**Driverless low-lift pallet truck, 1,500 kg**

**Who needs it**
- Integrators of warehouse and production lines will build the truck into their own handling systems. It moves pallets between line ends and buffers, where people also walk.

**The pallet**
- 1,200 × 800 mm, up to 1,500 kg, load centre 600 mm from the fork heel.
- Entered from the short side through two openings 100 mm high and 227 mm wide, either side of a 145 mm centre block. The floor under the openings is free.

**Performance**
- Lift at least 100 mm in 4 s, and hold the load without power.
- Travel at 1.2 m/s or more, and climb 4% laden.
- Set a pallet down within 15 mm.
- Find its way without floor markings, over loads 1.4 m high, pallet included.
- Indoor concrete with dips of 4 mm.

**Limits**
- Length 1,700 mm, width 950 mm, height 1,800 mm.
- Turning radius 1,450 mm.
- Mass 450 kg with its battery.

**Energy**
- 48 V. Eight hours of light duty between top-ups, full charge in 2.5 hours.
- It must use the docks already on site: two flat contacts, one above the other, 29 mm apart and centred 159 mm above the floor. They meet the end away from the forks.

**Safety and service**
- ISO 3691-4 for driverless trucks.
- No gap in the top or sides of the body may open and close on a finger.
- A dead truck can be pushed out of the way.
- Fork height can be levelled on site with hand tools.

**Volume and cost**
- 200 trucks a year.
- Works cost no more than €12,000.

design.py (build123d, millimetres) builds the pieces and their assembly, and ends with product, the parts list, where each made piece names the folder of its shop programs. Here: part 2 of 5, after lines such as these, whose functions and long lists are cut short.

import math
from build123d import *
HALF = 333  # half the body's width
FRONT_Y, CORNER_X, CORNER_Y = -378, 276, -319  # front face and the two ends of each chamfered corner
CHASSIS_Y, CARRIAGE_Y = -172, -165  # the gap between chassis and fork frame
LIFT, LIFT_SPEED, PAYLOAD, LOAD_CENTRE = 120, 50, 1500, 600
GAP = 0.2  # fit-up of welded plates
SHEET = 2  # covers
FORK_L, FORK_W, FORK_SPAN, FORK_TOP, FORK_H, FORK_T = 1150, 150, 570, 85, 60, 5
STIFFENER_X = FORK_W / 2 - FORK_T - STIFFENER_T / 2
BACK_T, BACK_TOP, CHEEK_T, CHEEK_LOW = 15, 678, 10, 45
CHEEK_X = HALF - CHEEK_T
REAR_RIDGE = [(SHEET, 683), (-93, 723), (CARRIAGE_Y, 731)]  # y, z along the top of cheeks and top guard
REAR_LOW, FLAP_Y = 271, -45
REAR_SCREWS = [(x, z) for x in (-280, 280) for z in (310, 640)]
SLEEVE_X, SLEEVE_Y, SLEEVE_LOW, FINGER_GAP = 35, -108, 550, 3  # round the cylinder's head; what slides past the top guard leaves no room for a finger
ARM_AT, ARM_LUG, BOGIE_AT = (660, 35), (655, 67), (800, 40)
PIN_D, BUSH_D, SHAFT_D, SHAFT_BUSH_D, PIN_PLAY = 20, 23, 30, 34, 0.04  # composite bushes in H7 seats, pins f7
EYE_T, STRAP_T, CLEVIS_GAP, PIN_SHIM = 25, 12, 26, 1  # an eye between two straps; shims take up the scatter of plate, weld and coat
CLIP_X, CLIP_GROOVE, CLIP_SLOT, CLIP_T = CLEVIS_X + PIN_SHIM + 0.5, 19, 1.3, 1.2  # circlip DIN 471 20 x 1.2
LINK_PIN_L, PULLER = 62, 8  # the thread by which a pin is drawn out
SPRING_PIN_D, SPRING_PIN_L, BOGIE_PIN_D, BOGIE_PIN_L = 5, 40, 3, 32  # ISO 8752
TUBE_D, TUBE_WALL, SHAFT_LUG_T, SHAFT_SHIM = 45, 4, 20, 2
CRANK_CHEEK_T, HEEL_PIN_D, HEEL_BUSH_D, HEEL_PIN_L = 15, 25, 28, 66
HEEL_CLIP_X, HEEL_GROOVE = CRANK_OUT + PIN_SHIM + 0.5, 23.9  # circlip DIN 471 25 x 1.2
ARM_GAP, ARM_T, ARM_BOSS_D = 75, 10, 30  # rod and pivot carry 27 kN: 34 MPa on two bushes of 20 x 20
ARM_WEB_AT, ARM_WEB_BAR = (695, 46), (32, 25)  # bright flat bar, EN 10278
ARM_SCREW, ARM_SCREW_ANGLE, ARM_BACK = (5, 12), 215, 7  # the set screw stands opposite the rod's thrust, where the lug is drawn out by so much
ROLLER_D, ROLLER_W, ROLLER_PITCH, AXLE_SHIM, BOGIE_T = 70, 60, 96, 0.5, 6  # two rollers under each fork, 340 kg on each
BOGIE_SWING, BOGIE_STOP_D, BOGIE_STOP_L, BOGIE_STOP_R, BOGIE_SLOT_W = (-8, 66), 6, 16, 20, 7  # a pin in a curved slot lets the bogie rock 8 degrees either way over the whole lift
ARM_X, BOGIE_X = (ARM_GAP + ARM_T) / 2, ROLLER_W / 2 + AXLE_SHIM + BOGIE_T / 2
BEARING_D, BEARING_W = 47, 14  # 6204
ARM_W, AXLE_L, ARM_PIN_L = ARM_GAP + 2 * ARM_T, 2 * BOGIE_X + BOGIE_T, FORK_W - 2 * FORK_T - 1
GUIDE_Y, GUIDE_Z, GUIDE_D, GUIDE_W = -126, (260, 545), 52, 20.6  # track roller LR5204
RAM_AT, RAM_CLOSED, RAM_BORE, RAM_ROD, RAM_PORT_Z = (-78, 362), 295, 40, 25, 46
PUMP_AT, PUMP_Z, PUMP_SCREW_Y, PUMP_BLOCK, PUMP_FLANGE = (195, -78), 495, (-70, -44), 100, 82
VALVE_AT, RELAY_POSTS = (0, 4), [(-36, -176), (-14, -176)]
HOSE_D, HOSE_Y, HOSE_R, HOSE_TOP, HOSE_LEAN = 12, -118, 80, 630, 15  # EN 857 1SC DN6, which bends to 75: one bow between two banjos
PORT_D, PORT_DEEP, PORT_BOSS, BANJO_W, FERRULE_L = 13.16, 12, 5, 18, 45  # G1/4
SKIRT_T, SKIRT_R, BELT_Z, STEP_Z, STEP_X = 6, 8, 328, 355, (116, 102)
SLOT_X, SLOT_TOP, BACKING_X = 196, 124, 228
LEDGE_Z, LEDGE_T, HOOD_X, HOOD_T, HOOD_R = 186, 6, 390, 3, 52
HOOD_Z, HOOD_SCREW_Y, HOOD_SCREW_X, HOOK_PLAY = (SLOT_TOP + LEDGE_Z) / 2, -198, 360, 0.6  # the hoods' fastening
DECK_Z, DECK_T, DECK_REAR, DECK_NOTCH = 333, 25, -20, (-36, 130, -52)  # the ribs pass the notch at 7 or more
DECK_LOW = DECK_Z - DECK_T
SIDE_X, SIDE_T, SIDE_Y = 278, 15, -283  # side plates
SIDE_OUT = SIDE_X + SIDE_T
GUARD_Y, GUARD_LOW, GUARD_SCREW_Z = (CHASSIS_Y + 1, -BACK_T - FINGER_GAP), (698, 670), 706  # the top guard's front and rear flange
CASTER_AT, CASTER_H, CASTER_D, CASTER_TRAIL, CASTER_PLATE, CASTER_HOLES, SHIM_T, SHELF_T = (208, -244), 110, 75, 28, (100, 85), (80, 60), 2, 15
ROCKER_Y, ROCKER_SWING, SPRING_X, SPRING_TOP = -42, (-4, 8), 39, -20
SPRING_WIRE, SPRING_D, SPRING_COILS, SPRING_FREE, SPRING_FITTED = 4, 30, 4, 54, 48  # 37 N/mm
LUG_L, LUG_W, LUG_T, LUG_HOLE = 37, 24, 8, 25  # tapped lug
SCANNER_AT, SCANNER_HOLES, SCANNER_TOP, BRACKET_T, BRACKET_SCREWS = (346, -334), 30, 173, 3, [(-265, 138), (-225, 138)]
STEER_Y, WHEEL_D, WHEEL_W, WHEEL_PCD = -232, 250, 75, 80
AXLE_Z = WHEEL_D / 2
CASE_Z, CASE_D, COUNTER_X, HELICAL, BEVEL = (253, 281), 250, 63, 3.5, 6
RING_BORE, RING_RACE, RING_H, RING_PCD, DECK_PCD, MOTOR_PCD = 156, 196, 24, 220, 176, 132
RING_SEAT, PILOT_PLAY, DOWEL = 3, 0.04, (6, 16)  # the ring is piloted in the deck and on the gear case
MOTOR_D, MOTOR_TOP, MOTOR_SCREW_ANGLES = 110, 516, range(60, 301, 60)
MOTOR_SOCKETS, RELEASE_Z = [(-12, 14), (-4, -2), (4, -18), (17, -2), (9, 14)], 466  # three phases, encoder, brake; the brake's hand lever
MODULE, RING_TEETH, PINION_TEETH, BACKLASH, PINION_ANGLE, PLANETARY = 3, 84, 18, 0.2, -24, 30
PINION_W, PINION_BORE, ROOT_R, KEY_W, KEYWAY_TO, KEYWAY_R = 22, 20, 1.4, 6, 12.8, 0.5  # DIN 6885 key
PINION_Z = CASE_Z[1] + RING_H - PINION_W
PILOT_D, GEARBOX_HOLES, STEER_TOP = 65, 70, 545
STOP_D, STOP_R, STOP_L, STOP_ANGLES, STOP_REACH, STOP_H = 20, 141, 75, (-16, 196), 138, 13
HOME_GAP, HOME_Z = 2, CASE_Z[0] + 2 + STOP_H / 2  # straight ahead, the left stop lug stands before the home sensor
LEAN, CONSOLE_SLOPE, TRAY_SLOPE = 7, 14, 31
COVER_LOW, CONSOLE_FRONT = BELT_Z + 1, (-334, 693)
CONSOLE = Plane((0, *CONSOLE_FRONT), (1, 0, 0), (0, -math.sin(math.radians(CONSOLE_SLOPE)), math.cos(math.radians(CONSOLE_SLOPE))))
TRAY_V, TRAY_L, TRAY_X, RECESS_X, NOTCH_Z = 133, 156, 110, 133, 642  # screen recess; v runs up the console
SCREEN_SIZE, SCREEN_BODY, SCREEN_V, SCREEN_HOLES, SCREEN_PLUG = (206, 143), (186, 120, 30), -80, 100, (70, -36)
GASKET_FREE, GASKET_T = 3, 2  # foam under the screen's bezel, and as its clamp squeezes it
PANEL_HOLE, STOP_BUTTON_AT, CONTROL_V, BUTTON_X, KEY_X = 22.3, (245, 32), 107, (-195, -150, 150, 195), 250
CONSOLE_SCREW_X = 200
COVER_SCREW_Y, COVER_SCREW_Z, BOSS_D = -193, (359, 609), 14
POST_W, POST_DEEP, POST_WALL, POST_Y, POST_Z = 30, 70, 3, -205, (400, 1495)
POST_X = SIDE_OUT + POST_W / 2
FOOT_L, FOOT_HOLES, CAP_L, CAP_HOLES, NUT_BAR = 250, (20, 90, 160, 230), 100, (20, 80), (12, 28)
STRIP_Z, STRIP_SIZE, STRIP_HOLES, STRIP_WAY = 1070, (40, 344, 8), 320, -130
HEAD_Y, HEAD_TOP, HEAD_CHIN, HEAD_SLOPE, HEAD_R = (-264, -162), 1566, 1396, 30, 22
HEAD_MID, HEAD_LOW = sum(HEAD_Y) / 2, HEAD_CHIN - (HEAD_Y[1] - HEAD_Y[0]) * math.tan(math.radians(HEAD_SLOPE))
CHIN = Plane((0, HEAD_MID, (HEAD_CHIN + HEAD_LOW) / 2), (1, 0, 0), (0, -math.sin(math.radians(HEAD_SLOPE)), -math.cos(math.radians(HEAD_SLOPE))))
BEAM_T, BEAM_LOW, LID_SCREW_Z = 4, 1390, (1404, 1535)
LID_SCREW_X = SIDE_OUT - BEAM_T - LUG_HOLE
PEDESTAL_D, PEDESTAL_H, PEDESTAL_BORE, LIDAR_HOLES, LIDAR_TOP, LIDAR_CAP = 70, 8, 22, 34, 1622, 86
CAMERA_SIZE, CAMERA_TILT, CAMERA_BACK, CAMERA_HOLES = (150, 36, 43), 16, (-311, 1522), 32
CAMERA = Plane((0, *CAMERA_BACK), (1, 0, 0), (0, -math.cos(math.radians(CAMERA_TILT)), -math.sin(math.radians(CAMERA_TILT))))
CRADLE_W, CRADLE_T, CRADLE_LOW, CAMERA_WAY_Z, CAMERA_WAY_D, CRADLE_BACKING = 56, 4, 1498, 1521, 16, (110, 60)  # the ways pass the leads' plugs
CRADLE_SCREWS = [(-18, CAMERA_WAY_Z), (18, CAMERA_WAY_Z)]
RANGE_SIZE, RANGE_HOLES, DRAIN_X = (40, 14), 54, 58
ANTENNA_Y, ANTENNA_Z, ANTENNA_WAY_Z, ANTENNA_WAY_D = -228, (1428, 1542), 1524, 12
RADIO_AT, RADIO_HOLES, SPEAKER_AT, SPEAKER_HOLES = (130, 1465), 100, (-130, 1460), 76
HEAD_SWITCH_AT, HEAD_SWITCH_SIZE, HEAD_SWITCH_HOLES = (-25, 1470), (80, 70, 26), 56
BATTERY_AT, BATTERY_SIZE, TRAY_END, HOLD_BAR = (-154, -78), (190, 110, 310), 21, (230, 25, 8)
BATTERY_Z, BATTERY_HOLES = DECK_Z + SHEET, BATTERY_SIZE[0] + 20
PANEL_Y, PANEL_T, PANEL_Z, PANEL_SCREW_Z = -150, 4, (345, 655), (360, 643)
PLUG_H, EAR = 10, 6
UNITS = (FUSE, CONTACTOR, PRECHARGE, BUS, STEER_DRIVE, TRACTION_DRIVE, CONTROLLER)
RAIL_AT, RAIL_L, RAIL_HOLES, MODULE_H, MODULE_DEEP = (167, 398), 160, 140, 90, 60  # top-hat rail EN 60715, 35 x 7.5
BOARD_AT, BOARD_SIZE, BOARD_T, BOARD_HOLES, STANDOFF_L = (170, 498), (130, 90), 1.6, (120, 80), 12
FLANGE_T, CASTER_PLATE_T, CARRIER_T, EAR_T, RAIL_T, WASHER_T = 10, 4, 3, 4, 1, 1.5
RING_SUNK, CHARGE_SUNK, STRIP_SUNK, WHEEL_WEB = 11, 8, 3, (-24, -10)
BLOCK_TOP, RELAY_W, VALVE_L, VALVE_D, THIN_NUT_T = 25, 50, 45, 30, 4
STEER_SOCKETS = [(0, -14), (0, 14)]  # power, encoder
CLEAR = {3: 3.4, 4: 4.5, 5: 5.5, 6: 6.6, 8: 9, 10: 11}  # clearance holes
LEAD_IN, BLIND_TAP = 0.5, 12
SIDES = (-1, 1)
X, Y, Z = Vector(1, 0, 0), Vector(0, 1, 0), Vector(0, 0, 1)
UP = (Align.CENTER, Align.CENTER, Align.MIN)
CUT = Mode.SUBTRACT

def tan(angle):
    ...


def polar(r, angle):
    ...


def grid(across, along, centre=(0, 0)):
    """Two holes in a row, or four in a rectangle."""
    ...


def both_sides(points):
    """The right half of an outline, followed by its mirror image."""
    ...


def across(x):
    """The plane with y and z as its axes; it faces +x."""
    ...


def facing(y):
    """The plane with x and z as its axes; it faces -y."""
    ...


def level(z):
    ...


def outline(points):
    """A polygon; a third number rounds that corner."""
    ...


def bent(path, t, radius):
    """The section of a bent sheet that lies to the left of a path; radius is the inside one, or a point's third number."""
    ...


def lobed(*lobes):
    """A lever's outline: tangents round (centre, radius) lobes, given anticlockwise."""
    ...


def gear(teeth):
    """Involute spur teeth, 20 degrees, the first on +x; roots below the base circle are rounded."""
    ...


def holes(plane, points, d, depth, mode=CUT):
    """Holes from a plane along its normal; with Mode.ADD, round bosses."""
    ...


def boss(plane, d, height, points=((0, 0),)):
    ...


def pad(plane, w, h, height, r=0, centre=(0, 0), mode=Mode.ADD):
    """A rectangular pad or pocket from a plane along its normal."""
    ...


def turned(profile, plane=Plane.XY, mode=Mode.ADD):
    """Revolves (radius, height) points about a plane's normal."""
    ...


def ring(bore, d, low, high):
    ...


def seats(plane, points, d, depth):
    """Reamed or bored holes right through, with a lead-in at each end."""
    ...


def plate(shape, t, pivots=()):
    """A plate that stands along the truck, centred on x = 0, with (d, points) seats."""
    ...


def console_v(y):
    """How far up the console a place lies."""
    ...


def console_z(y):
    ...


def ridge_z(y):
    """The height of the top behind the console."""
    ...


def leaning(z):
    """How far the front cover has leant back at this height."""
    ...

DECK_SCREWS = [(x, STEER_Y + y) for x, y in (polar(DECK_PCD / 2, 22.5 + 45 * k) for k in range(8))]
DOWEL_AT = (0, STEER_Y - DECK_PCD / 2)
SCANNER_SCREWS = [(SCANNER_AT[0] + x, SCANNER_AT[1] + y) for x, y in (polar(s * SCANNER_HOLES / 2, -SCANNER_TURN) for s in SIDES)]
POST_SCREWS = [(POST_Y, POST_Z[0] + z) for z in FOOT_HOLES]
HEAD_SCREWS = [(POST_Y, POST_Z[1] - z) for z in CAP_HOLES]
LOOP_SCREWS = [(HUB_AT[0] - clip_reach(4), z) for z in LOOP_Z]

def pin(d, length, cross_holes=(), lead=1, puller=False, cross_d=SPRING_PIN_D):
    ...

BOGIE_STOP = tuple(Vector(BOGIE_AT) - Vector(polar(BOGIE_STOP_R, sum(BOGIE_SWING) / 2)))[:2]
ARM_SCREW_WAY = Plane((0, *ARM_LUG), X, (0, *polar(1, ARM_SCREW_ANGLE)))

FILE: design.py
def make_arm_plate():
    """A set screw holds the rod's pin, in the thick back of the lug, which the rod doesn't press."""
    back = tuple(Vector(ARM_LUG) + Vector(polar(ARM_BACK, ARM_SCREW_ANGLE)))[:2]
    with BuildPart() as part:
        add(plate(lobed((ARM_AT, 18), (BOGIE_AT, 20), (ARM_LUG, 17), (back, 17)), ARM_T, [(BUSH_D, [ARM_AT, BOGIE_AT]), (PIN_D, [ARM_LUG])]))
        holes(ARM_SCREW_WAY, [(0, 0)], ARM_SCREW[0], PIN_D + ARM_BACK)
        holes(across(-ARM_T / 2), [BOGIE_STOP], BOGIE_STOP_D, ARM_T)
    return part.part


def make_arm_boss():
    """Doubles the seat of the pivot's bush."""
    with BuildPart() as part:
        boss(Plane.XY, ARM_BOSS_D, ARM_T)
        seats(Plane.XY, [(0, 0)], BUSH_D, ARM_T)
    return part.part


ROLLERS = grid(ROLLER_PITCH, 0, (BOGIE_AT[0], ROLLER_D / 2))


def make_bogie_plate():
    """Two of these rock in an arm, and share its load between the two rollers."""
    near, far = ROLLERS
    sweep = BOGIE_SWING[1] - BOGIE_SWING[0] - math.degrees((BOGIE_SLOT_W - BOGIE_STOP_D) / BOGIE_STOP_R)
    with BuildPart() as part:
        add(plate(lobed((near, 17), (BOGIE_AT, 25), (far, 17), (BOGIE_AT, 25)), BOGIE_T, [(PIN_D, [near, BOGIE_AT, far])]))
        holes(Plane.XY, [(0, y) for y, _ in (near, BOGIE_AT, far)], BOGIE_PIN_D, FORK_TOP)
        with BuildSketch(across(-BOGIE_T / 2)):
            for middle in (0, 180):  # it fits either way round
                SlotArc(Edge.make_three_point_arc(*(Vector(BOGIE_AT) + Vector(polar(BOGIE_STOP_R, middle + f * sweep)) for f in (-0.5, 0, 0.5))), BOGIE_SLOT_W)
        extrude(amount=BOGIE_T, mode=CUT)
    return part.part


def make_arm_web():
    """Keeps the arm from twisting when its rollers scrub in a turn."""
    with BuildPart() as part:
        pad(level(-ARM_GAP / 2), *ARM_WEB_BAR, ARM_GAP)
    return part.part


def make_arm_pin():
    return pin(PIN_D - PIN_PLAY, ARM_PIN_L, [STIFFENER_X], puller=True)


def make_rod_pin():
    return pin(PIN_D - PIN_PLAY, ARM_W)


def make_bogie_pin():
    return pin(PIN_D - PIN_PLAY, ARM_W, (-BOGIE_X, BOGIE_X), cross_d=BOGIE_PIN_D)


def make_roller_axle():
    return pin(PIN_D - 0.01, AXLE_L, (-BOGIE_X, BOGIE_X), cross_d=BOGIE_PIN_D)  # g6 in the standing inner rings


def grooved_pin(d, length, groove, at):
    with BuildPart() as part:
        add(pin(d - PIN_PLAY, length))
        for s in SIDES:
            turned(ring(groove, d, s * at, s * (at + CLIP_SLOT)), mode=CUT)
    return part.part


def make_link_pin():
    return grooved_pin(PIN_D, LINK_PIN_L, CLIP_GROOVE, CLIP_X)


def make_heel_pin():
    return grooved_pin(HEEL_PIN_D, HEEL_PIN_L, HEEL_GROOVE, HEEL_CLIP_X)


def make_steering_pinion():
    with BuildPart() as part:
        extrude(gear(PINION_TEETH), PINION_W)
        seats(Plane.XY, [(0, 0)], PINION_BORE, PINION_W)
        pad(Plane.XY, KEYWAY_TO, KEY_W, PINION_W, KEYWAY_R, (KEYWAY_TO / 2, 0), CUT)
    return part.part


# ---------------------------------------------------------------- Covers

def make_front_cover():
    """Front, corners and sides in one folded sheet that leans back."""
    plan = both_sides([(CORNER_X, FRONT_Y, 2 * SHEET), (HALF, CORNER_Y, 2 * SHEET), (HALF, 0)])
    step = both_sides([(STEP_X[0] + 1, COVER_LOW - 1), (STEP_X[1] + 0.6, STEP_Z + 1)])
    notch = both_sides([(TRAY_X + 0.5, NOTCH_Z), (RECESS_X + 3, CONSOLE_FRONT[1] + 5)])
    square = Plane((0, FRONT_Y, COVER_LOW), X, (0, -1, tan(LEAN)))
    upright = Plane((0, FRONT_Y, COVER_LOW), X, (0, tan(LEAN), 1))
    with BuildPart() as skin:
        extrude(upright.offset(-50) * outline([(p[0], (p[1] - FRONT_Y) * math.cos(math.radians(LEAN)), *p[2:]) for p in plan]), 520)
        split(bisect_by=level(COVER_LOW), keep=Keep.TOP)
        split(bisect_by=CONSOLE.offset(-SHEET), keep=Keep.BOTTOM)
        split(bisect_by=facing(CHASSIS_Y), keep=Keep.TOP)
    walls = [f for f in skin.faces() if abs(f.normal_at().dot(upright.z_dir)) < 0.001]
    with BuildPart() as part:
        thicken(walls, -SHEET)
        for shape in (step, notch):
            extrude(square * outline([(x, (z - COVER_LOW) / math.cos(math.radians(LEAN))) for x, z in shape]), 2 * SHEET, both=True, mode=CUT)
        holes(across(-HALF), [(COVER_SCREW_Y, z) for z in COVER_SCREW_Z], CLEAR[6], 2 * HALF)
    return part.part


STOP_BUTTONS = grid(2 * STOP_BUTTON_AT[0], 0, (0, STOP_BUTTON_AT[1]))
CONSOLE_SCREWS = grid(2 * CONSOLE_SCREW_X, 0, (0, console_v(GUARD_Y[0]) - (SHEET + LUG_T) * tan(CONSOLE_SLOPE) - LUG_HOLE))  # into two lugs on the top guard's front flange


def make_console():
    """The cover's top in its own plane, with the screen's tray folded down out of it."""
    corner_v = console_v(CORNER_Y + leaning(console_z(CORNER_Y + leaning(CONSOLE_FRONT[1])))) - 0.5
    rear, post, hinge, fold = console_v(CHASSIS_Y), console_v(POST_Y - POST_DEEP / 2) - 2, TRAY_V + 4, TRAY_SLOPE - CONSOLE_SLOPE
    right = [(TRAY_X + 2, hinge), (RECESS_X, 0), (CORNER_X, 0, 4), (HALF, corner_v, 4), (HALF, rear), (SIDE_OUT + POST_W + 1, rear), (SIDE_OUT + POST_W + 1, post, 2), (SIDE_OUT - 1, post, 2), (SIDE_OUT - 1, rear)]
    tray = Plane((0, TRAY_V, 0), X, (0, -tan(fold), 1))
    with BuildPart() as part:
        extrude(level(-SHEET) * outline(both_sides(right)), SHEET)
        extrude(across(-TRAY_X) * bent([(hinge, 0), (TRAY_V, 0), (TRAY_V - polar(TRAY_L, fold)[0], -polar(TRAY_L, fold)[1])], SHEET, SHEET), 2 * TRAY_X)
        pad(tray.offset(-SHEET), SCREEN_BODY[0] + 1, SCREEN_BODY[1] + 1, SHEET, 3, (0, SCREEN_V), CUT)
        holes(level(-SHEET), STOP_BUTTONS + [(x, CONTROL_V) for x in (-KEY_X, *BUTTON_X, KEY_X)], PANEL_HOLE, SHEET)
        holes(level(-SHEET), CONSOLE_SCREWS, CLEAR[5], SHEET)
    return part.part


def recess_planes():
    """The triangle that closes the right side of the screen's recess: its plane and its corners in it."""
    apex = CONSOLE.from_local_coords((TRAY_X + 2.5, TRAY_V - 10, -SHEET - 0.1))
    top = CONSOLE.from_local_coords((RECESS_X, SHEET + 0.6, -SHEET - 0.1))
    low = Vector(TRAY_X + 0.6, FRONT_Y + leaning(NOTCH_Z) + SHEET + 0.3, NOTCH_Z)
    plane = Plane(top, apex - top, (low - top).cross(apex - top))
    return plane, [tuple(plane.to_local_coords(p))[:2] for p in (apex, top, low)]


def make_recess_cheek():
    with BuildPart() as part:
        extrude(level(-SHEET / 2) * outline(recess_planes()[1]), SHEET)
    return part.part


def make_screen_clamp():
    """Screwed flat to the screen's back; its legs bear under the tray"""
    w, low = SCREEN_BODY[0] / 2 + 6, -SCREEN_BODY[2] - SHEET
    with BuildPart() as part:
        extrude(facing(20) * bent([(-w, -SHEET - GASKET_T), (-w, low), (w, low), (w, -SHEET - GASKET_T)], SHEET, SHEET), 40)
        holes(level(low), grid(SCREEN_HOLES, 0), CLEAR[4], SHEET)
    return part.part


def make_rear_cover():
    """Two flaps fold round the cheeks, and a tongue roofs the cylinder's sleeve."""
    x, top = HALF + 0.5 + SHEET, REAR_RIDGE[0][1] - 5
    flap = [(SHEET, REAR_LOW), (SHEET, top), (-SHEET - 1, top), (REAR_RIDGE[1][0] + 1, REAR_RIDGE[1][1] - 1), (FLAP_Y, REAR_LOW)]
    with BuildPart() as part:
        extrude(level(REAR_LOW) * bent([(x, -100), (x, SHEET), (-x, SHEET), (-x, -100)], SHEET, SHEET), REAR_RIDGE[1][1] - REAR_LOW)
        extrude(across(-x) * outline(flap), 2 * x, mode=Mode.INTERSECT)
        extrude(across(-SLEEVE_X) * bent([(SHEET, top), *REAR_RIDGE[:2], (SLEEVE_Y, ridge_z(SLEEVE_Y))], SHEET, SHEET), 2 * SLEEVE_X)
        holes(facing(SHEET), REAR_SCREWS, CLEAR[6], SHEET)
    return part.part


def make_sleeve_side():
    """The sleeve's smooth walls shut the ribs' heads in, and fill the top guard's notch over the whole stroke"""
    rear = -BACK_T - 0.5
    return plate(outline([(SLEEVE_Y, SLEEVE_LOW), (rear, SLEEVE_LOW), *((y, ridge_z(y) - SHEET - GAP) for y in (rear, REAR_RIDGE[1][0], SLEEVE_Y))]), SHEET)


def make_sleeve_front():
    with BuildPart() as part:
        pad(level(SLEEVE_LOW), 2 * (SLEEVE_X - SHEET), SHEET, ridge_z(SLEEVE_Y) - SHEET - 2 * GAP - SLEEVE_LOW)
    return part.part


GUARD_SCREWS = grid(2 * (SIDE_X - LUG_HOLE), 0, (0, GUARD_SCREW_Z))


def make_top_guard():
    """The top behind the console. It stays on the chassis, so that no gap opens and shuts as the fork frame slides past it."""
    x, (front, rear) = CHEEK_X - FINGER_GAP, GUARD_Y
    path = [(rear, GUARD_LOW[1]), (rear, ridge_z(rear)), REAR_RIDGE[1], (front, ridge_z(front)), (front, GUARD_LOW[0])]
    with BuildPart() as part:
        extrude(across(-x) * bent(path, SHEET, SHEET), 2 * x)
        pad(level(BACK_TOP - 20), 2 * (SLEEVE_X + FINGER_GAP), 2 * (FINGER_GAP - SLEEVE_Y), 100, 5, mode=CUT)  # for the sleeve
        for s in SIDES:  # for side plate and post
            pad(level(BACK_TOP), 2 * (x - SIDE_X + 2), 20, 100, 0, (s * x, CARRIAGE_Y - 10), CUT)
        holes(facing(front + SHEET), GUARD_SCREWS, CLEAR[5], SHEET)
    return part.part


def make_scanner_hood():
    """The wall round the right ledge; turned over, the left one."""
    path = [(SLOT_X, FRONT_Y - HOOD_T), (HOOD_X, FRONT_Y - HOOD_T, HOOD_R), (HOOD_X, CHASSIS_Y), (HALF + 2, CHASSIS_Y)]
    with BuildPart() as part:
        extrude(level(SLOT_TOP - HOOD_Z) * bent(path, HOOD_T, HOOD_T), LEDGE_Z - SLOT_TOP)
        holes(across(HOOD_X - HOOD_T), [(HOOD_SCREW_Y, 0)], CLEAR[5], HOOD_T)
        holes(facing(CHASSIS_Y), [(HOOD_SCREW_X, 0)], CLEAR[5], HOOD_T)
    return part.part


def make_hood_hook():
    """Slides behind the skirt's edge and holds the hood's front end"""
    x, y = BACKING_X + 3, FRONT_Y + SKIRT_T + HOOK_PLAY
    with BuildPart() as part:
        extrude(level(-LEDGE_T / 2) * outline([(x, FRONT_Y), (x + 24, FRONT_Y), (x + 18, y + 8, 4), (x - 17, y + 8, 2), (x - 17, y + 3), (x - 10, y), (x, y, 1)]), LEDGE_T)
    return part.part


def make_right_scanner_bracket():
    x, y = SCANNER_AT
    top, (front, low), rear = SCANNER_TOP + BRACKET_T, BRACKET_SCREWS[0], BRACKET_SCREWS[1][0]
    plan = [(SIDE_OUT, front - 14), (SIDE_OUT + 16, front - 14), (x - 24, y - 22, 6), (x + 24, y - 22, 6), (x + 24, y + 24, 6), (SIDE_OUT + 32, rear + 14, 6), (SIDE_OUT, rear + 14)]
    with BuildPart() as part:
        extrude(facing(0) * bent([(x + 30, top), (SIDE_OUT, top), (SIDE_OUT, low - 14)], BRACKET_T, BRACKET_T), -FRONT_Y)
        extrude(outline(plan), top, mode=Mode.INTERSECT)
        holes(across(SIDE_OUT), BRACKET_SCREWS, CLEAR[5], BRACKET_T)
        holes(level(SCANNER_TOP), SCANNER_SCREWS, CLEAR[4], BRACKET_T)
    return part.part


def make_left_scanner_bracket():
    with BuildPart() as part:
        mirror(make_right_scanner_bracket(), Plane.YZ)
    return part.part


# ---------------------------------------------------------------- Posts and head

def make_post():
    """The right post, its outer face toward +x; turned round, the left one."""
    with BuildPart() as part:
        pad(level(POST_Z[0]), POST_W, POST_DEEP, POST_Z[1] - POST_Z[0], 2 * POST_WALL)
        pad(level(POST_Z[0]), POST_W - 2 * POST_WALL, POST_DEEP - 2 * POST_WALL, POST_Z[1] - POST_Z[0], POST_WALL, mode=CUT)
        holes(across(-POST_W / 2), [(0, z) for _, z in POST_SCREWS + HEAD_SCREWS], CLEAR[10], POST_WALL)
        holes(across(POST_W / 2 - POST_WALL), [(0, STRIP_Z + s * STRIP_HOLES / 2) for s in SIDES], 3, POST_WALL)
        holes(across(POST_W / 2 - POST_WALL), [(0, STRIP_Z + STRIP_WAY)], 16, POST_WALL)
    return part.part


def nut_bar(length, spots):
    with BuildPart() as part:
        pad(Plane.XY, *NUT_BAR, length)
        holes(across(-NUT_BAR[0] / 2), [(0, z) for z in spots], 10, NUT_BAR[0])
    return part.part


def make_foot_bar():
    return nut_bar(FOOT_L, FOOT_HOLES)


def make_head_bar():
    return nut_bar(CAP_L, CAP_HOLES)


LIDAR_SCREWS = grid(LIDAR_HOLES, 0, (0, HEAD_MID))  # a straight key reaches them through the range sensor's window


def make_head_shell():
    side = [(HEAD_Y[0], HEAD_CHIN), (HEAD_Y[1], HEAD_LOW), (HEAD_Y[1], HEAD_TOP), (HEAD_Y[0], HEAD_TOP)]
    with BuildPart() as part:
        extrude(facing(HEAD_Y[1]) * bent([(HALF, HEAD_LOW), (HALF, HEAD_TOP), (-HALF, HEAD_TOP), (-HALF, HEAD_LOW)], SHEET, HEAD_R - SHEET), HEAD_Y[1] - HEAD_Y[0])
        extrude(across(-HALF) * outline(side), 2 * HALF, mode=Mode.INTERSECT)
        holes(level(HEAD_TOP - SHEET), LIDAR_SCREWS, CLEAR[5], SHEET)
        holes(level(HEAD_TOP - SHEET), [(0, HEAD_MID)], PEDESTAL_BORE, SHEET)
        holes(across(-HALF), [(ANTENNA_Y, ANTENNA_WAY_Z)], ANTENNA_WAY_D, 2 * HALF)
    return part.part


def make_head_front():
    """Front and sloping underside, notched for the posts."""
    x, top = HALF - SHEET - GAP, HEAD_TOP - SHEET - GAP
    end = (HEAD_Y[1] - 1.5, HEAD_LOW + 1.5 * tan(HEAD_SLOPE))
    reach = (HEAD_MID - POST_Y + POST_DEEP / 2 + 2) / math.cos(math.radians(HEAD_SLOPE))
    with BuildPart() as part:
        extrude(across(-x) * bent([(HEAD_Y[0], top), (HEAD_Y[0], HEAD_CHIN), end], SHEET, SHEET), 2 * x)
        extrude(facing(0) * outline(both_sides([(x, HEAD_LOW), (x, top, HEAD_R - SHEET)])), -FRONT_Y, mode=Mode.INTERSECT)
        for s in SIDES:
            pad(CHIN.offset(-SHEET), POST_W + 2, 120, SHEET, 2, (s * POST_X, reach - 60), CUT)
        pad(CHIN.offset(-SHEET), RANGE_SIZE[0] + 1, RANGE_SIZE[1] + 1, SHEET, 3, mode=CUT)
        pad(CHIN.offset(-SHEET), 4, 50, SHEET, 1.5, (DRAIN_X, 0), CUT)
        holes(CHIN.offset(-SHEET), grid(RANGE_HOLES, 0), CLEAR[4], SHEET)
        holes(facing(HEAD_Y[0] + SHEET), CRADLE_SCREWS, CLEAR[4], SHEET)
        holes(facing(HEAD_Y[0] + SHEET), [(0, CAMERA_WAY_Z)], CAMERA_WAY_D, SHEET)
    return part.part


def make_cradle_backing():
    """Spreads a knock on the camera over the head's front"""
    rear = facing(HEAD_Y[0] + SHEET + CRADLE_T)
    with BuildPart() as part:
        pad(rear, *CRADLE_BACKING, CRADLE_T, 10, (0, CAMERA_WAY_Z))
        holes(rear, CRADLE_SCREWS, CLEAR[4], CRADLE_T)
        holes(rear, [(0, CAMERA_WAY_Z)], CAMERA_WAY_D, CRADLE_T)
    return part.part


def make_head_beam():
    """Carries the lidar under the shell and bolts to both posts"""
    top, front = HEAD_TOP - SHEET, POST_Y - POST_DEEP / 2
    with BuildPart() as part:
        extrude(facing(HEAD_Y[1]) * bent([(SIDE_OUT, BEAM_LOW), (SIDE_OUT, top), (-SIDE_OUT, top), (-SIDE_OUT, BEAM_LOW)], BEAM_T, BEAM_T), HEAD_Y[1] - front)
        pad(across(-SIDE_OUT), 60, 40, 2 * SIDE_OUT, 6, (POST_Y, POST_Z[1] + 26), CUT)
        holes(across(-SIDE_OUT), HEAD_SCREWS, CLEAR[10], 2 * SIDE_OUT)
        holes(level(top - BEAM_T), LIDAR_SCREWS, CLEAR[5], BEAM_T)
        holes(level(top - BEAM_T), [(0, HEAD_MID)], PEDESTAL_BORE, BEAM_T)
    return part.part


LID_SCREWS = [(s * LID_SCREW_X, z) for s in SIDES for z in LID_SCREW_Z]
RADIO_SCREWS = grid(RADIO_HOLES, 0, RADIO_AT) + grid(SPEAKER_HOLES, 0, SPEAKER_AT) + grid(HEAD_SWITCH_HOLES, 0, HEAD_SWITCH_AT)


def make_head_lid():
    rear = facing(HEAD_Y[1] + SHEET)
    sound = [(SPEAKER_AT[0] + x, SPEAKER_AT[1] + z) for x, z in (polar(r, k * 360 / n) for r, n in ((0, 1), (11, 6), (22, 12)) for k in range(n))]
    with BuildPart() as part:
        extrude(rear * outline(both_sides([(HALF, HEAD_LOW, 2), (HALF, HEAD_TOP, HEAD_R)])), SHEET)
        holes(rear, LID_SCREWS, CLEAR[5], SHEET)
        holes(rear, RADIO_SCREWS, CLEAR[4], SHEET)
        holes(rear, sound, 6, SHEET)
    return part.part


LIDAR_PEDESTAL = [(0, 0), (PEDESTAL_D / 2, 0), (PEDESTAL_D / 2, PEDESTAL_H - 2), (PEDESTAL_D / 2 - 2, PEDESTAL_H), (0, PEDESTAL_H)]


def make_lidar_pedestal():
    with BuildPart() as part:
        turned(LIDAR_PEDESTAL)
        Hole(PEDESTAL_BORE / 2)
        holes(Plane.XY, grid(LIDAR_HOLES, 0), CLEAR[5], PEDESTAL_H)
    return part.part


def make_camera_cradle():
    y, z = CAMERA_BACK
    path = [(y - 12 * tan(CAMERA_TILT), z + 12), (y + (z - CRADLE_LOW) * tan(CAMERA_TILT), CRADLE_LOW), (HEAD_Y[0], CRADLE_LOW), (HEAD_Y[0], CAMERA_WAY_Z + 13)]
    with BuildPart() as part:
        extrude(across(-CRADLE_W / 2) * bent(path, CRADLE_T, CRADLE_T), CRADLE_W)
        holes(facing(HEAD_Y[0]), CRADLE_SCREWS, 4, CRADLE_T)
        holes(facing(HEAD_Y[0]), [(0, CAMERA_WAY_Z)], CAMERA_WAY_D, CRADLE_T)
        holes(CAMERA.offset(-CRADLE_T), grid(CAMERA_HOLES, 0), CLEAR[4], CRADLE_T)
        holes(CAMERA.offset(-CRADLE_T), [(0, 0)], 12, CRADLE_T)
    return part.part


# ---------------------------------------------------------------- Battery bay and electrical plate

def make_battery_tray():
    """Two walls and four tabs shut the battery's foot in; the tie rods pass through an ear at each end."""
    x, y = (size / 2 + 0.5 + SHEET for size in BATTERY_SIZE[:2])
    with BuildPart() as part:
        extrude(across(12 - x) * bent([(-y, 25), (-y, 0), (y, 0), (y, 25)], SHEET, SHEET), 2 * x - 24)
        for s in SIDES:
            extrude(facing(s * 32 + 13) * bent([(-x, 25), (-x, 0), (x, 0), (x, 25)], SHEET, SHEET), 26)
        pad(Plane.XY, BATTERY_SIZE[0] + 2 * TRAY_END, 30, SHEET, 5)
        holes(Plane.XY, grid(BATTERY_HOLES, 0), CLEAR[8], SHEET)
    return part.part


def make_battery_bar():
    """Two tie rods draw it down on the battery."""
    with BuildPart() as part:
        pad(Plane.XY, *HOLD_BAR, 6)
        holes(Plane.XY, grid(BATTERY_HOLES, 0), CLEAR[8], HOLD_BAR[2])
    return part.part


PANEL_SCREWS = [(s * (SIDE_X - LUG_HOLE), z) for s in SIDES for z in PANEL_SCREW_Z]
UNIT_SCREWS = [p for centres, size, _ in UNITS for centre in centres for p in grid(size[0] + 2 * EAR, 0, centre)]
RAIL_SCREWS = grid(RAIL_HOLES, 0, RAIL_AT)
STANDOFFS = grid(*BOARD_HOLES, BOARD_AT)


def make_electrical_plate():
    back = facing(PANEL_Y + PANEL_T)
    with BuildPart() as part:
        pad(back, 2 * SIDE_X - 6, PANEL_Z[1] - PANEL_Z[0], PANEL_T, 6, (0, sum(PANEL_Z) / 2))
        pad(back, 90, 190, PANEL_T, 15, (0, PANEL_Z[0] + 125), CUT)  # air past the motor, and the sensors' cables
        holes(back, PANEL_SCREWS, CLEAR[5], PANEL_T)
        holes(back, UNIT_SCREWS + RAIL_SCREWS + LOOP_SCREWS[1:], 4, PANEL_T)
        holes(back, STANDOFFS, 4.2, PANEL_T)
    return part.part


def make_output_board():
    with BuildPart() as part:
        pad(Plane.XY, *BOARD_SIZE, BOARD_T)
        holes(Plane.XY, grid(*BOARD_HOLES), 3.2, BOARD_T)
    return part.part


# ---------------------------------------------------------------- Bought: drive train about the steering axis

AXLE = Plane((0, 0, AXLE_Z), Y, X)
COUNTER = Plane((COUNTER_X, 0, 0), X, Z)
RING_SCREWS = [polar(RING_PCD / 2, 30 + 60 * k) for k in range(6)]
MOTOR_SCREWS = [polar(MOTOR_PCD / 2, a) for a in MOTOR_SCREW_ANGLES]
WHEEL_SCREWS = [polar(WHEEL_PCD / 2, 90 + 72 * k) for k in range(5)]
INPUT_R = COUNTER_X / (1 + HELICAL)


def revolved(*profiles, plane=Plane.XY):
    with BuildPart() as part:
        for profile in profiles:
            turned(profile, plane)
    return part.part


def make_gear_case():
    (low, top), spigot = CASE_Z, RING_RACE / 2 + 0.05 - PILOT_PLAY / 2
    with BuildPart() as part:
        boss(level(low), CASE_D, top - low)
        turned([(spigot - 8, top), (spigot, top), (spigot, top + 2), (spigot - LEAD_IN, top + 2 + LEAD_IN), (spigot - 8, top + 2 + LEAD_IN)])
        for angle in STOP_ANGLES:
            pad(Plane((0, 0, HOME_Z - STOP_H / 2), polar(1, angle), Z), 20, 16, STOP_H, 2, (STOP_REACH - 10, 0))
        pad(level(185), 46, 70, low - 185, 12, (COUNTER_X + 1, 0))
        turned([(0, 5), (42, 5), (46, 42), (85, 42, 5), (85, 92, 8), (42, 92), (38, 105, 3), (0, 105)], AXLE)
        turned([(0, 5), (31, 5), (31, 33), (27, 33), (27, 48), (78, 48), (78, 83), (31, 83), (31, 102), (0, 102)], AXLE, CUT)
        turned([(0, 195), (17.5, 195), (17.5, 257), (51, 257), (51, 275), (0, 275)], COUNTER, CUT)
        turned([(0, 257), (17, 257), (17, 275), (12.05, 275), (12.05, 278), (30, 278), (30, top), (0, top)], mode=CUT)
        holes(level(top - 22), RING_SCREWS, 10, 22)
        holes(level(top - 20), MOTOR_SCREWS, 8, 20)
    return part.part


def make_input_pinion():
    with BuildPart() as part:
        turned([(0, 257.2), (INPUT_R - 0.1, 257.2), (INPUT_R - 0.1, 274.8), (12, 274.8), (12, 277.5), (0, 277.5)])
        extrude(level(259) * Face(Wire.make_polygon([polar(8, 60 * k) for k in range(6)])), 20, mode=CUT)  # the motor's spline
    return part.part


def make_countershaft():
    r = COUNTER_X - INPUT_R - 0.1
    return revolved([(0, 183), (9.5, 183), (12.3, 200), (12.3, 204.9), (8.45, 204.9), (8.45, 254.1), (12, 254.1), (12, 258), (r, 258), (r, 274), (0, 274)], plane=COUNTER)


def make_countershaft_bearing():
    return revolved(ring(17, 35, 0, 10))

def make_wheel_shaft():
    with BuildPart() as part:
        turned([(0, -22), (24, -22), (25, -21), (25, WHEEL_WEB[1]), (55, WHEEL_WEB[1]), (55, 2), (17.45, 2), (17.45, 33.1), (22, 33.1), (22, 60), (30, 60), (30, 73), (58, 73), (75, 75.8), (75, 82), (22, 82), (22, 83.9), (17.45, 83.9), (17.45, 101), (0, 101)], AXLE)
        holes(AXLE.offset(WHEEL_WEB[1]), WHEEL_SCREWS, 10, 12)
    return part.part


def make_taper_bearing():
    return revolved([(17.5, 0), (23, 0), (23, 2), (26, 2), (26, 0), (31, 0), (31, 18), (28, 18), (28, 16), (25, 16), (25, 18), (17.5, 18)])  # 32007


def make_shaft_seal():
    return revolved([(17.5, 0), (31, 0), (31, 7), (28, 7), (28, 2), (21, 2), (20, 6), (17.5, 5)])


def make_wheel_centre():
    w, (outer, inner) = WHEEL_W / 2, WHEEL_WEB
    with BuildPart() as part:
        turned([(25.05, outer), (98, outer, 4), (98, -w), (107, -w), (107, w), (99, w), (96, inner, 6), (25.05, inner)], AXLE)
        holes(AXLE.offset(outer), WHEEL_SCREWS, CLEAR[10], inner - outer)
    return part.part


def make_tyre():
    w = WHEEL_W / 2
    return revolved([(107, -w), (WHEEL_D / 2, -w, 6), (WHEEL_D / 2, w, 6), (107, w)], plane=AXLE)


def make_slewing_gear():
    z, race = CASE_Z[1], RING_RACE / 2
    with BuildPart() as part:
        extrude(level(z) * (Rot(0, 0, PINION_ANGLE + 180 / RING_TEETH) * gear(RING_TEETH)), RING_H)
        turned([(0, z), (race + 0.05, z), (race + 0.05, z + 9), (race + 2.55, z + 11.5), (race + 2.55, z + 14.5), (race + 0.05, z + 17), (race + 0.05, z + RING_H), (0, z + RING_H)], mode=CUT)
        holes(level(z), RING_SCREWS, CLEAR[10], RING_H)
        holes(level(z + RING_H - RING_SUNK), RING_SCREWS, 17.5, RING_SUNK)
    return part.part


def make_slewing_ring():
    z, race, top, pilot = CASE_Z[1], RING_RACE / 2, DECK_LOW + RING_SEAT, (RING_RACE - PILOT_PLAY) / 2
    with BuildPart() as part:
        turned([(RING_BORE / 2, z + 3), (race, z + 3), (race, z + 9.05), (race + 2.5, z + 11.55), (race + 2.5, z + 14.45), (pilot, z + 16.95), (pilot, top - LEAD_IN), (pilot - LEAD_IN, top), (RING_BORE / 2, top)])
        holes(level(top - 20), [(x, y - STEER_Y) for x, y in DECK_SCREWS], 8, 20)
        holes(level(top - DOWEL[1] / 2), [(0, DOWEL_AT[1] - STEER_Y)], DOWEL[0], DOWEL[1] / 2)
    return part.part


def make_ring_dowel():
    d, length = DOWEL
    return revolved([(0, 0), (d / 2 - 0.3, 0), (d / 2, 1), (d / 2, length - 1), (d / 2 - 0.3, length), (0, length)])


def make_motor_housing():
    z, r = CASE_Z[1], MOTOR_D / 2
    with BuildPart() as part:
        turned([(13, z - 3), (29.95, z - 3), (29.95, z), (75, z), (75, z + FLANGE_T), (r, z + FLANGE_T), (r, 446), (13, 446), (13, 444), (23.5, 444), (23.5, 430), (49, 430), (49, 300), (23.5, 300), (23.5, 286), (13, 286)])
        with Locations((0, 0, 365)), PolarLocations(r, 24):
            Box(6, 5, 120, mode=CUT)  # cooling grooves
        holes(level(z), MOTOR_SCREWS, CLEAR[8], FLANGE_T)
    return part.part


def make_motor_stator():
    return revolved([(29, 318), (33, 318), (33, 305, 4), (46, 305, 4), (46, 318), (49, 318), (49, 412), (46, 412), (46, 425, 4), (33, 425, 4), (33, 412), (29, 412)])


def make_motor_rotor():
    with BuildPart() as part:
        turned([(0, 279), (9.97, 279), (9.97, 300.1), (13, 300.1), (13, 318), (28, 318), (28, 412), (13, 412), (13, 429.9), (9.97, 429.9), (9.97, 486), (4, 486), (4, 502), (0, 502)])
        extrude(level(260) * Face(Wire.make_polygon([polar(7.97, 60 * k) for k in range(6)])), 19)
    return part.part


def make_motor_bearing():
    return revolved(ring(PIN_D, BEARING_D, 0, BEARING_W))


def make_brake_disc():
    return revolved([(9.97, 446.3), (42, 446.3), (42, 453), (15, 453), (15, 458), (9.97, 458)])


def make_brake_magnet():
    return revolved([(44, 446), (50, 446), (50, 484), (12, 484), (12, 460), (17, 460), (17, 453.3), (44, 453.3)])


def make_brake_lever():
    """Latches the brake open, so that a dead truck can be towed."""
    return revolved([(0, 50), (3, 50), (3, 64), (7, 64, 2), (7, 76, 4), (0, 76)], plane=Plane((0, 0, RELEASE_Z), X, -Y))


def make_encoder():
    return revolved([(12, 484), (24, 484), (24, 506), (0, 506), (0, 503), (4.2, 503), (4.2, 488), (12, 488)])


def plugs(plane, points, d=12):
    """Sockets with their keyed plugs in place."""
    boss(plane, d, PLUG_H / 2, points)
    boss(plane, d - 2, PLUG_H, points)


def make_motor_cap():
    r = MOTOR_D / 2
    with BuildPart() as part:
        turned([(r - 3, 446), (r, 446), (r, MOTOR_TOP, 8), (0, MOTOR_TOP), (0, MOTOR_TOP - 3), (r - 3, MOTOR_TOP - 3, 5)])
        plugs(level(MOTOR_TOP), MOTOR_SOCKETS[:3], 16)
        plugs(level(MOTOR_TOP), MOTOR_SOCKETS[3:])
        pad(facing(0), 8, 20, MOTOR_D, 3, (0, RELEASE_Z + 4), CUT)  # for the brake's lever
    return part.part


def make_steering_gearbox():
    with BuildPart() as part:
        turned([(0, DECK_LOW), (PILOT_D / 2 - 1, DECK_LOW), (PILOT_D / 2 - 0.02, DECK_LOW + 1), (PILOT_D / 2 - 0.02, DECK_Z), (38, DECK_Z), (38, 415), (0, 415)])
        pad(level(DECK_Z), 86, 86, FLANGE_T, 8)
        pad(level(415), 62, 62, 12, 6)
        turned([(0, DECK_LOW), (12.55, DECK_LOW), (12.55, 350), (30, 350), (30, 410), (8, 410), (8, 427), (0, 427)], mode=CUT)
        holes(level(DECK_Z), grid(GEARBOX_HOLES, GEARBOX_HOLES), CLEAR[6], FLANGE_T)
    return part.part


def make_steering_shaft():
    top = PINION_Z + PINION_W
    with BuildPart() as part:
        turned([(3, PINION_Z + 0.5), (PINION_BORE / 2 - 0.5, PINION_Z + 0.5), (PINION_BORE / 2, PINION_Z + 1), (PINION_BORE / 2, top), (12.5, top), (12.5, 350.1), (29.5, 350.1), (29.5, 409.9), (7.1, 409.9), (7.1, 385), (0, 385), (0, PINION_Z + 20), (3, PINION_Z + 20)])
        pad(level(PINION_Z + 2), 6, KEY_W - 0.02, PINION_W - 4, 0, (PINION_BORE / 2 - 0.5, 0))
    return part.part


def make_steering_motor():
    with BuildPart() as part:
        pad(level(427), 60, 60, STEER_TOP - 427, 8)
        turned([(0, 427), (7.05, 427), (7.05, 440), (16, 440), (16, 510), (7.05, 510), (7.05, 525), (0, 525)], mode=CUT)
        plugs(level(STEER_TOP), STEER_SOCKETS)
    return part.part


def make_steering_rotor():
    return revolved([(0, 386), (7, 386), (7, 440.1), (15, 440.1), (15, 509.9), (7, 509.9), (7, 524), (0, 524)])


CASTER_AXLE = Plane((0, CASTER_TRAIL, CASTER_D / 2 - CASTER_H), Y, X)
ROCKER_AXLE = Plane((0, ROCKER_Y, CASTER_D / 2 - CASTER_H), Y, X)
SPRING_SEAT, SPRINGS = SPRING_TOP - SPRING_FITTED, grid(2 * SPRING_X, 0)


def make_caster_plate():
    with BuildPart() as part:
        pad(level(-CASTER_PLATE_T), *CASTER_PLATE, CASTER_PLATE_T, 8)
        turned([(0, -CASTER_PLATE_T), (30, -CASTER_PLATE_T), (33, -10), (7, -10), (7, -20.1), (11, -20.1), (9, -23), (0, -23)])
        holes(level(-CASTER_PLATE_T), grid(*CASTER_HOLES), CLEAR[8], CASTER_PLATE_T)
    return part.part


def caster_bolt(axle, grip):
    """A bolt with its head and nut."""
    boss(axle.offset(-grip / 2), 10, grip)
    for start in (-grip / 2 - 5, grip / 2):
        extrude(axle.offset(start) * outline([polar(9, 60 * k) for k in range(6)]), 5)


def make_caster_fork():
    """Its two rods guide the springs; their shoulders and heads stop the rocker."""
    z, t, front, r = ROCKER_AXLE.origin.Z, CASTER_PLATE_T, ROCKER_Y - 10, 9
    head, shoulder = (SPRING_SEAT + (r - ROCKER_Y) * tan(angle) for angle in ROCKER_SWING)
    with BuildPart() as part:
        turned([(0, SPRING_TOP + t), (30, SPRING_TOP + t), (33, -10.1), (0, -10.1)])
        pad(level(SPRING_TOP), 55, 26 - front, t, 0, (0, (26 + front) / 2))
        pad(level(SPRING_TOP), 2 * SPRING_X + SPRING_D + 2, SPRING_D + 2, t, 8)
        for x in (-27.5, 23.5):
            extrude(across(x) * outline([(front, SPRING_TOP), (front, z - 10, 9), (ROCKER_Y + 9, z - 10, 9), (-20, SPRING_TOP)]), t)
        for x, y in SPRINGS:
            turned([(0, head - t - 4), (r, head - t - 4), (r, head - t), (5, head - t), (5, shoulder), (r, shoulder), (r, SPRING_TOP), (0, SPRING_TOP)], Plane((x, y, 0)))
        holes(level(-30), [(0, 0)], 14.2, 30)
        caster_bolt(ROCKER_AXLE, 55)
    return part.part


def make_caster_rocker():
    z, t = ROCKER_AXLE.origin.Z, CASTER_PLATE_T
    with BuildPart() as part:
        boss(ROCKER_AXLE.offset(-23), 18, 46)
        for s in SIDES:
            extrude(across(s * 21 - t / 2) * lobed(((ROCKER_Y, z), 10), ((CASTER_TRAIL, z), 10)), t)
            pad(level(SPRING_SEAT - t), SPRING_D + 4, SPRING_D + 2, t, 2, (s * (SPRING_X - 1), 0))
        holes(level(SPRING_SEAT - t), SPRINGS, 14, t)
        holes(ROCKER_AXLE.offset(-23), [(0, 0)], 10.1, 46)
        caster_bolt(CASTER_AXLE, 46)
    return part.part


def make_caster_spring():
    return revolved(ring(SPRING_D - 2 * SPRING_WIRE, SPRING_D, 0, SPRING_FITTED))


def make_caster_cap():
    return revolved([(5, 16.1), (27, 16.1), (26, 17.5), (12, 19), (5, 19)])


def make_caster_wheel():
    return revolved([(5.1, -16), (14, -16), (14, -8), (27, -8), (27, -15), (CASTER_D / 2, -15, 5), (CASTER_D / 2, 15, 5), (27, 15), (27, 8), (14, 8), (14, 16), (5.1, 16)], plane=CASTER_AXLE)


# ---------------------------------------------------------------- Bought: lift

def make_cylinder_barrel():
    r, port = RAM_BORE / 2, Plane((0, HOSE_Y + BANJO_W / 2 - RAM_AT[0], RAM_PORT_Z), X, Y)
    with BuildPart() as part:
        boss(across(-EYE_T / 2), 40, EYE_T)
        pad(Plane.XY, EYE_T, 30, 25)
        boss(level(24), RAM_BORE + 10, RAM_CLOSED - 60)
        boss(port, 22, PORT_DEEP)  # with the burst valve
        turned([(0, 36), (12, 36), (12, 42), (r, 42), (r, 74 + LIFT), (RAM_ROD / 2 + 0.05, 74 + LIFT), (RAM_ROD / 2 + 0.05, RAM_CLOSED), (0, RAM_CLOSED)], mode=CUT)
        turned(ring(RAM_ROD, RAM_ROD + 8, RAM_CLOSED - 42, RAM_CLOSED - 36), mode=CUT)
        holes(port, [(0, 0)], PORT_D, PORT_DEEP)
        holes(port, [(0, 0)], 6, 2 * PORT_DEEP)
        holes(across(-EYE_T / 2), [(0, 0)], PIN_D + 0.05, EYE_T)
    return part.part


def make_cylinder_rod():
    r = RAM_BORE / 2 - 0.05
    with BuildPart() as part:
        turned([(0, 42), (r - 3, 42), (r - 3, 50), (r, 50), (r, 55), (r - 4, 55), (r - 4, 63), (r, 63), (r, 74), (RAM_ROD / 2, 74), (RAM_ROD / 2, RAM_CLOSED - 21), (RAM_ROD / 2 - 1, RAM_CLOSED - 20), (RAM_ROD / 2 - 1, RAM_CLOSED), (0, RAM_CLOSED)])
        boss(across(-EYE_T / 2), 40, EYE_T, [(0, RAM_CLOSED)])
        holes(across(-EYE_T / 2), [(0, RAM_CLOSED)], PIN_D + 0.05, EYE_T)
    return part.part


def make_piston_seal():
    return revolved(ring(RAM_BORE - 8.1, RAM_BORE, 55, 63))


def make_rod_wiper():
    return revolved(ring(RAM_ROD, RAM_ROD + 8, RAM_CLOSED - 42, RAM_CLOSED - 36))


PUMP_SCREWS = [(y - PUMP_AT[1], 0) for y in PUMP_SCREW_Y]
RAM_PORT = Plane((0, HOSE_Y + BANJO_W / 2 - RAM_AT[0], RAM_PORT_Z), (-tan(HOSE_LEAN), 0, 1), -Y)  # a port's face; its hose leaves along x
PUMP_PORT = Plane((-PUMP_BLOCK / 2 - PORT_BOSS, HOSE_Y - PUMP_AT[1], 0), Z, -X)


def make_pump_block():
    """Valve block, with the gear pump in the oil tank under it; oil port and lowering valve face -x."""
    w = PUMP_BLOCK / 2
    with BuildPart() as part:
        pad(level(-BLOCK_TOP), PUMP_BLOCK, PUMP_BLOCK, 2 * BLOCK_TOP, 4)
        pad(level(-75), 44, 52, 50, 8)
        turned([(0, -150), (48, -150, 12), (48, -BLOCK_TOP), (46, -BLOCK_TOP), (46, -148, 10), (0, -148)])
        boss(PUMP_PORT.reverse(), 20, PORT_DEEP)
        holes(PUMP_PORT.reverse(), [(0, 0)], PORT_D, PORT_DEEP)
        boss(across(-w - VALVE_L), VALVE_D, VALVE_L, [VALVE_AT])
        boss(across(-w - 18), 18, 18, [(32, 0)])  # relief valve
        holes(across(w - 16), PUMP_SCREWS, 8, 16)
        holes(level(BLOCK_TOP - 16), grid(PUMP_FLANGE, PUMP_FLANGE), 6, 16)
    return part.part


def make_pump_motor():
    with BuildPart() as part:
        pad(level(BLOCK_TOP), PUMP_BLOCK - 4, PUMP_BLOCK - 4, FLANGE_T, 8)
        turned([(0, BLOCK_TOP), (44, BLOCK_TOP), (44, 160, 8), (0, 160)])
        holes(level(BLOCK_TOP), grid(PUMP_FLANGE, PUMP_FLANGE), CLEAR[6], FLANGE_T)
        pad(level(160), RELAY_W, 44, 32, 5, (0, -22))  # start relay
        plugs(Plane((-RELAY_W / 2, 0, 0), Y, -X), RELAY_POSTS, 14)
    return part.part


def make_hose_end():
    """A banjo with its two seals and its crimped ferrule."""
    with BuildPart() as part:
        boss(Plane.XY, 22, BANJO_W)
        turned([(0, 8), (4.5, 8), (4.5, 18), (8, 18), (8, FERRULE_L), (0, FERRULE_L)], Plane((0, 0, BANJO_W / 2), Y, X))
        holes(Plane.XY, [(0, 0)], PORT_D + 0.2, BANJO_W)
    return part.part


def make_banjo_bolt():
    with BuildPart() as part:
        turned(ring(6, PORT_D, 3 - BANJO_W - PORT_DEEP, 0))
        extrude(outline([polar(11, 60 * k) for k in range(6)]), 6)
    return part.part


def make_load_roller():
    w, seat, bore = ROLLER_W / 2, ROLLER_W / 2 - BEARING_W, BEARING_D / 2 - 0.01  # N7 seats
    return revolved([(20, -seat), (bore, -seat), (bore, -w), (ROLLER_D / 2, -w, 3), (ROLLER_D / 2, w, 3), (bore, w), (bore, seat), (20, seat)])


def make_bearing_inner():
    return revolved(ring(PIN_D, 28.6, 0, BEARING_W))


def make_bearing_outer():
    return revolved(ring(28.7, BEARING_D, 0, BEARING_W))


def make_axle_shim():
    return revolved(ring(PIN_D + 0.05, 28, 0, AXLE_SHIM))


def make_pin_shim():
    return revolved(ring(PIN_D + 0.05, 28, 0, PIN_SHIM))


def make_heel_shim():
    return revolved(ring(HEEL_PIN_D + 0.05, 35, 0, PIN_SHIM))


def make_shaft_shim():
    return revolved(ring(SHAFT_D + 0.05, 42, 0, SHAFT_SHIM))


def make_guide_inner():
    return revolved([(PIN_D / 2, 0), (14.5, 0), (14.5, 4), (17, 5), (17, GUIDE_W - 5), (14.5, GUIDE_W - 4), (14.5, GUIDE_W), (PIN_D / 2, GUIDE_W)])


def make_guide_roller():
    return revolved([(14.7, 0), (GUIDE_D / 2, 0, 1), (GUIDE_D / 2, GUIDE_W, 1), (14.7, GUIDE_W), (14.7, GUIDE_W - 4), (17.05, GUIDE_W - 4.95), (17.05, 4.95), (14.7, 4)])


def flanged_bush(bore, d, length, flange):
    wall = (d - bore) / 2
    return revolved([(bore / 2, wall - length), (d / 2 - 0.3, wall - length), (d / 2, wall - length + 0.6), (d / 2, 0), (flange / 2, 0), (flange / 2, wall), (bore / 2, wall, 0.9 * wall)])


def make_arm_bush():
    return flanged_bush(PIN_D, BUSH_D, 21.5, 30)


def wrapped_bush(bore, d, length):
    with BuildPart() as part:
        Cylinder(d / 2, length, align=UP)
        chamfer(part.edges().filter_by(GeomType.CIRCLE), 1, tan(20), reference=part.faces().filter_by(GeomType.CYLINDER)[0])
        Cylinder(bore / 2, 3 * length, mode=CUT)
        chamfer(part.edges().filter_by(GeomType.CIRCLE).filter_by(lambda e: abs(e.radius - bore / 2) < 0.01), 0.3)
        with Locations((0, -d / 2, 0)):
            Box(0.1 + 0.008 * d, d, 3 * length, mode=CUT)  # the joint
    return part.part


def make_shaft_bush():
    return wrapped_bush(SHAFT_D, SHAFT_BUSH_D, CRANK_CHEEK_T)


def make_heel_bush():
    return wrapped_bush(HEEL_PIN_D, HEEL_BUSH_D, CRANK_CHEEK_T)


def make_link_bush():
    return wrapped_bush(PIN_D, BUSH_D, EYE_T)


def make_bogie_bush():
    return wrapped_bush(PIN_D, BUSH_D, ARM_T)


def circlip(groove, lug, wide):
    with BuildPart() as part:
        with BuildSketch():
            with Locations((0, 0.2 * wide)):
                Circle(groove / 2 + 0.8 * wide)
            with Locations(*grid(7.6, 0, (0, -0.3 * groove))):
                Rectangle(4, groove / 2 + lug, align=(Align.CENTER, Align.MAX))
            Circle(groove / 2 + lug, mode=Mode.INTERSECT)
            Circle(groove / 2, mode=CUT)
            Rectangle(3.6, groove, align=(Align.CENTER, Align.MAX), mode=CUT)
            with Locations(*grid(7.6, 0, (0, -math.sqrt((groove / 2 + lug - 2) ** 2 - 3.8**2)))):
                Circle(1, mode=CUT)
        extrude(amount=CLIP_T)
    return part.part


def make_pin_circlip():
    return circlip(CLIP_GROOVE, 4, 2.6)


def make_heel_circlip():
    return circlip(HEEL_GROOVE, 4.4, 3)
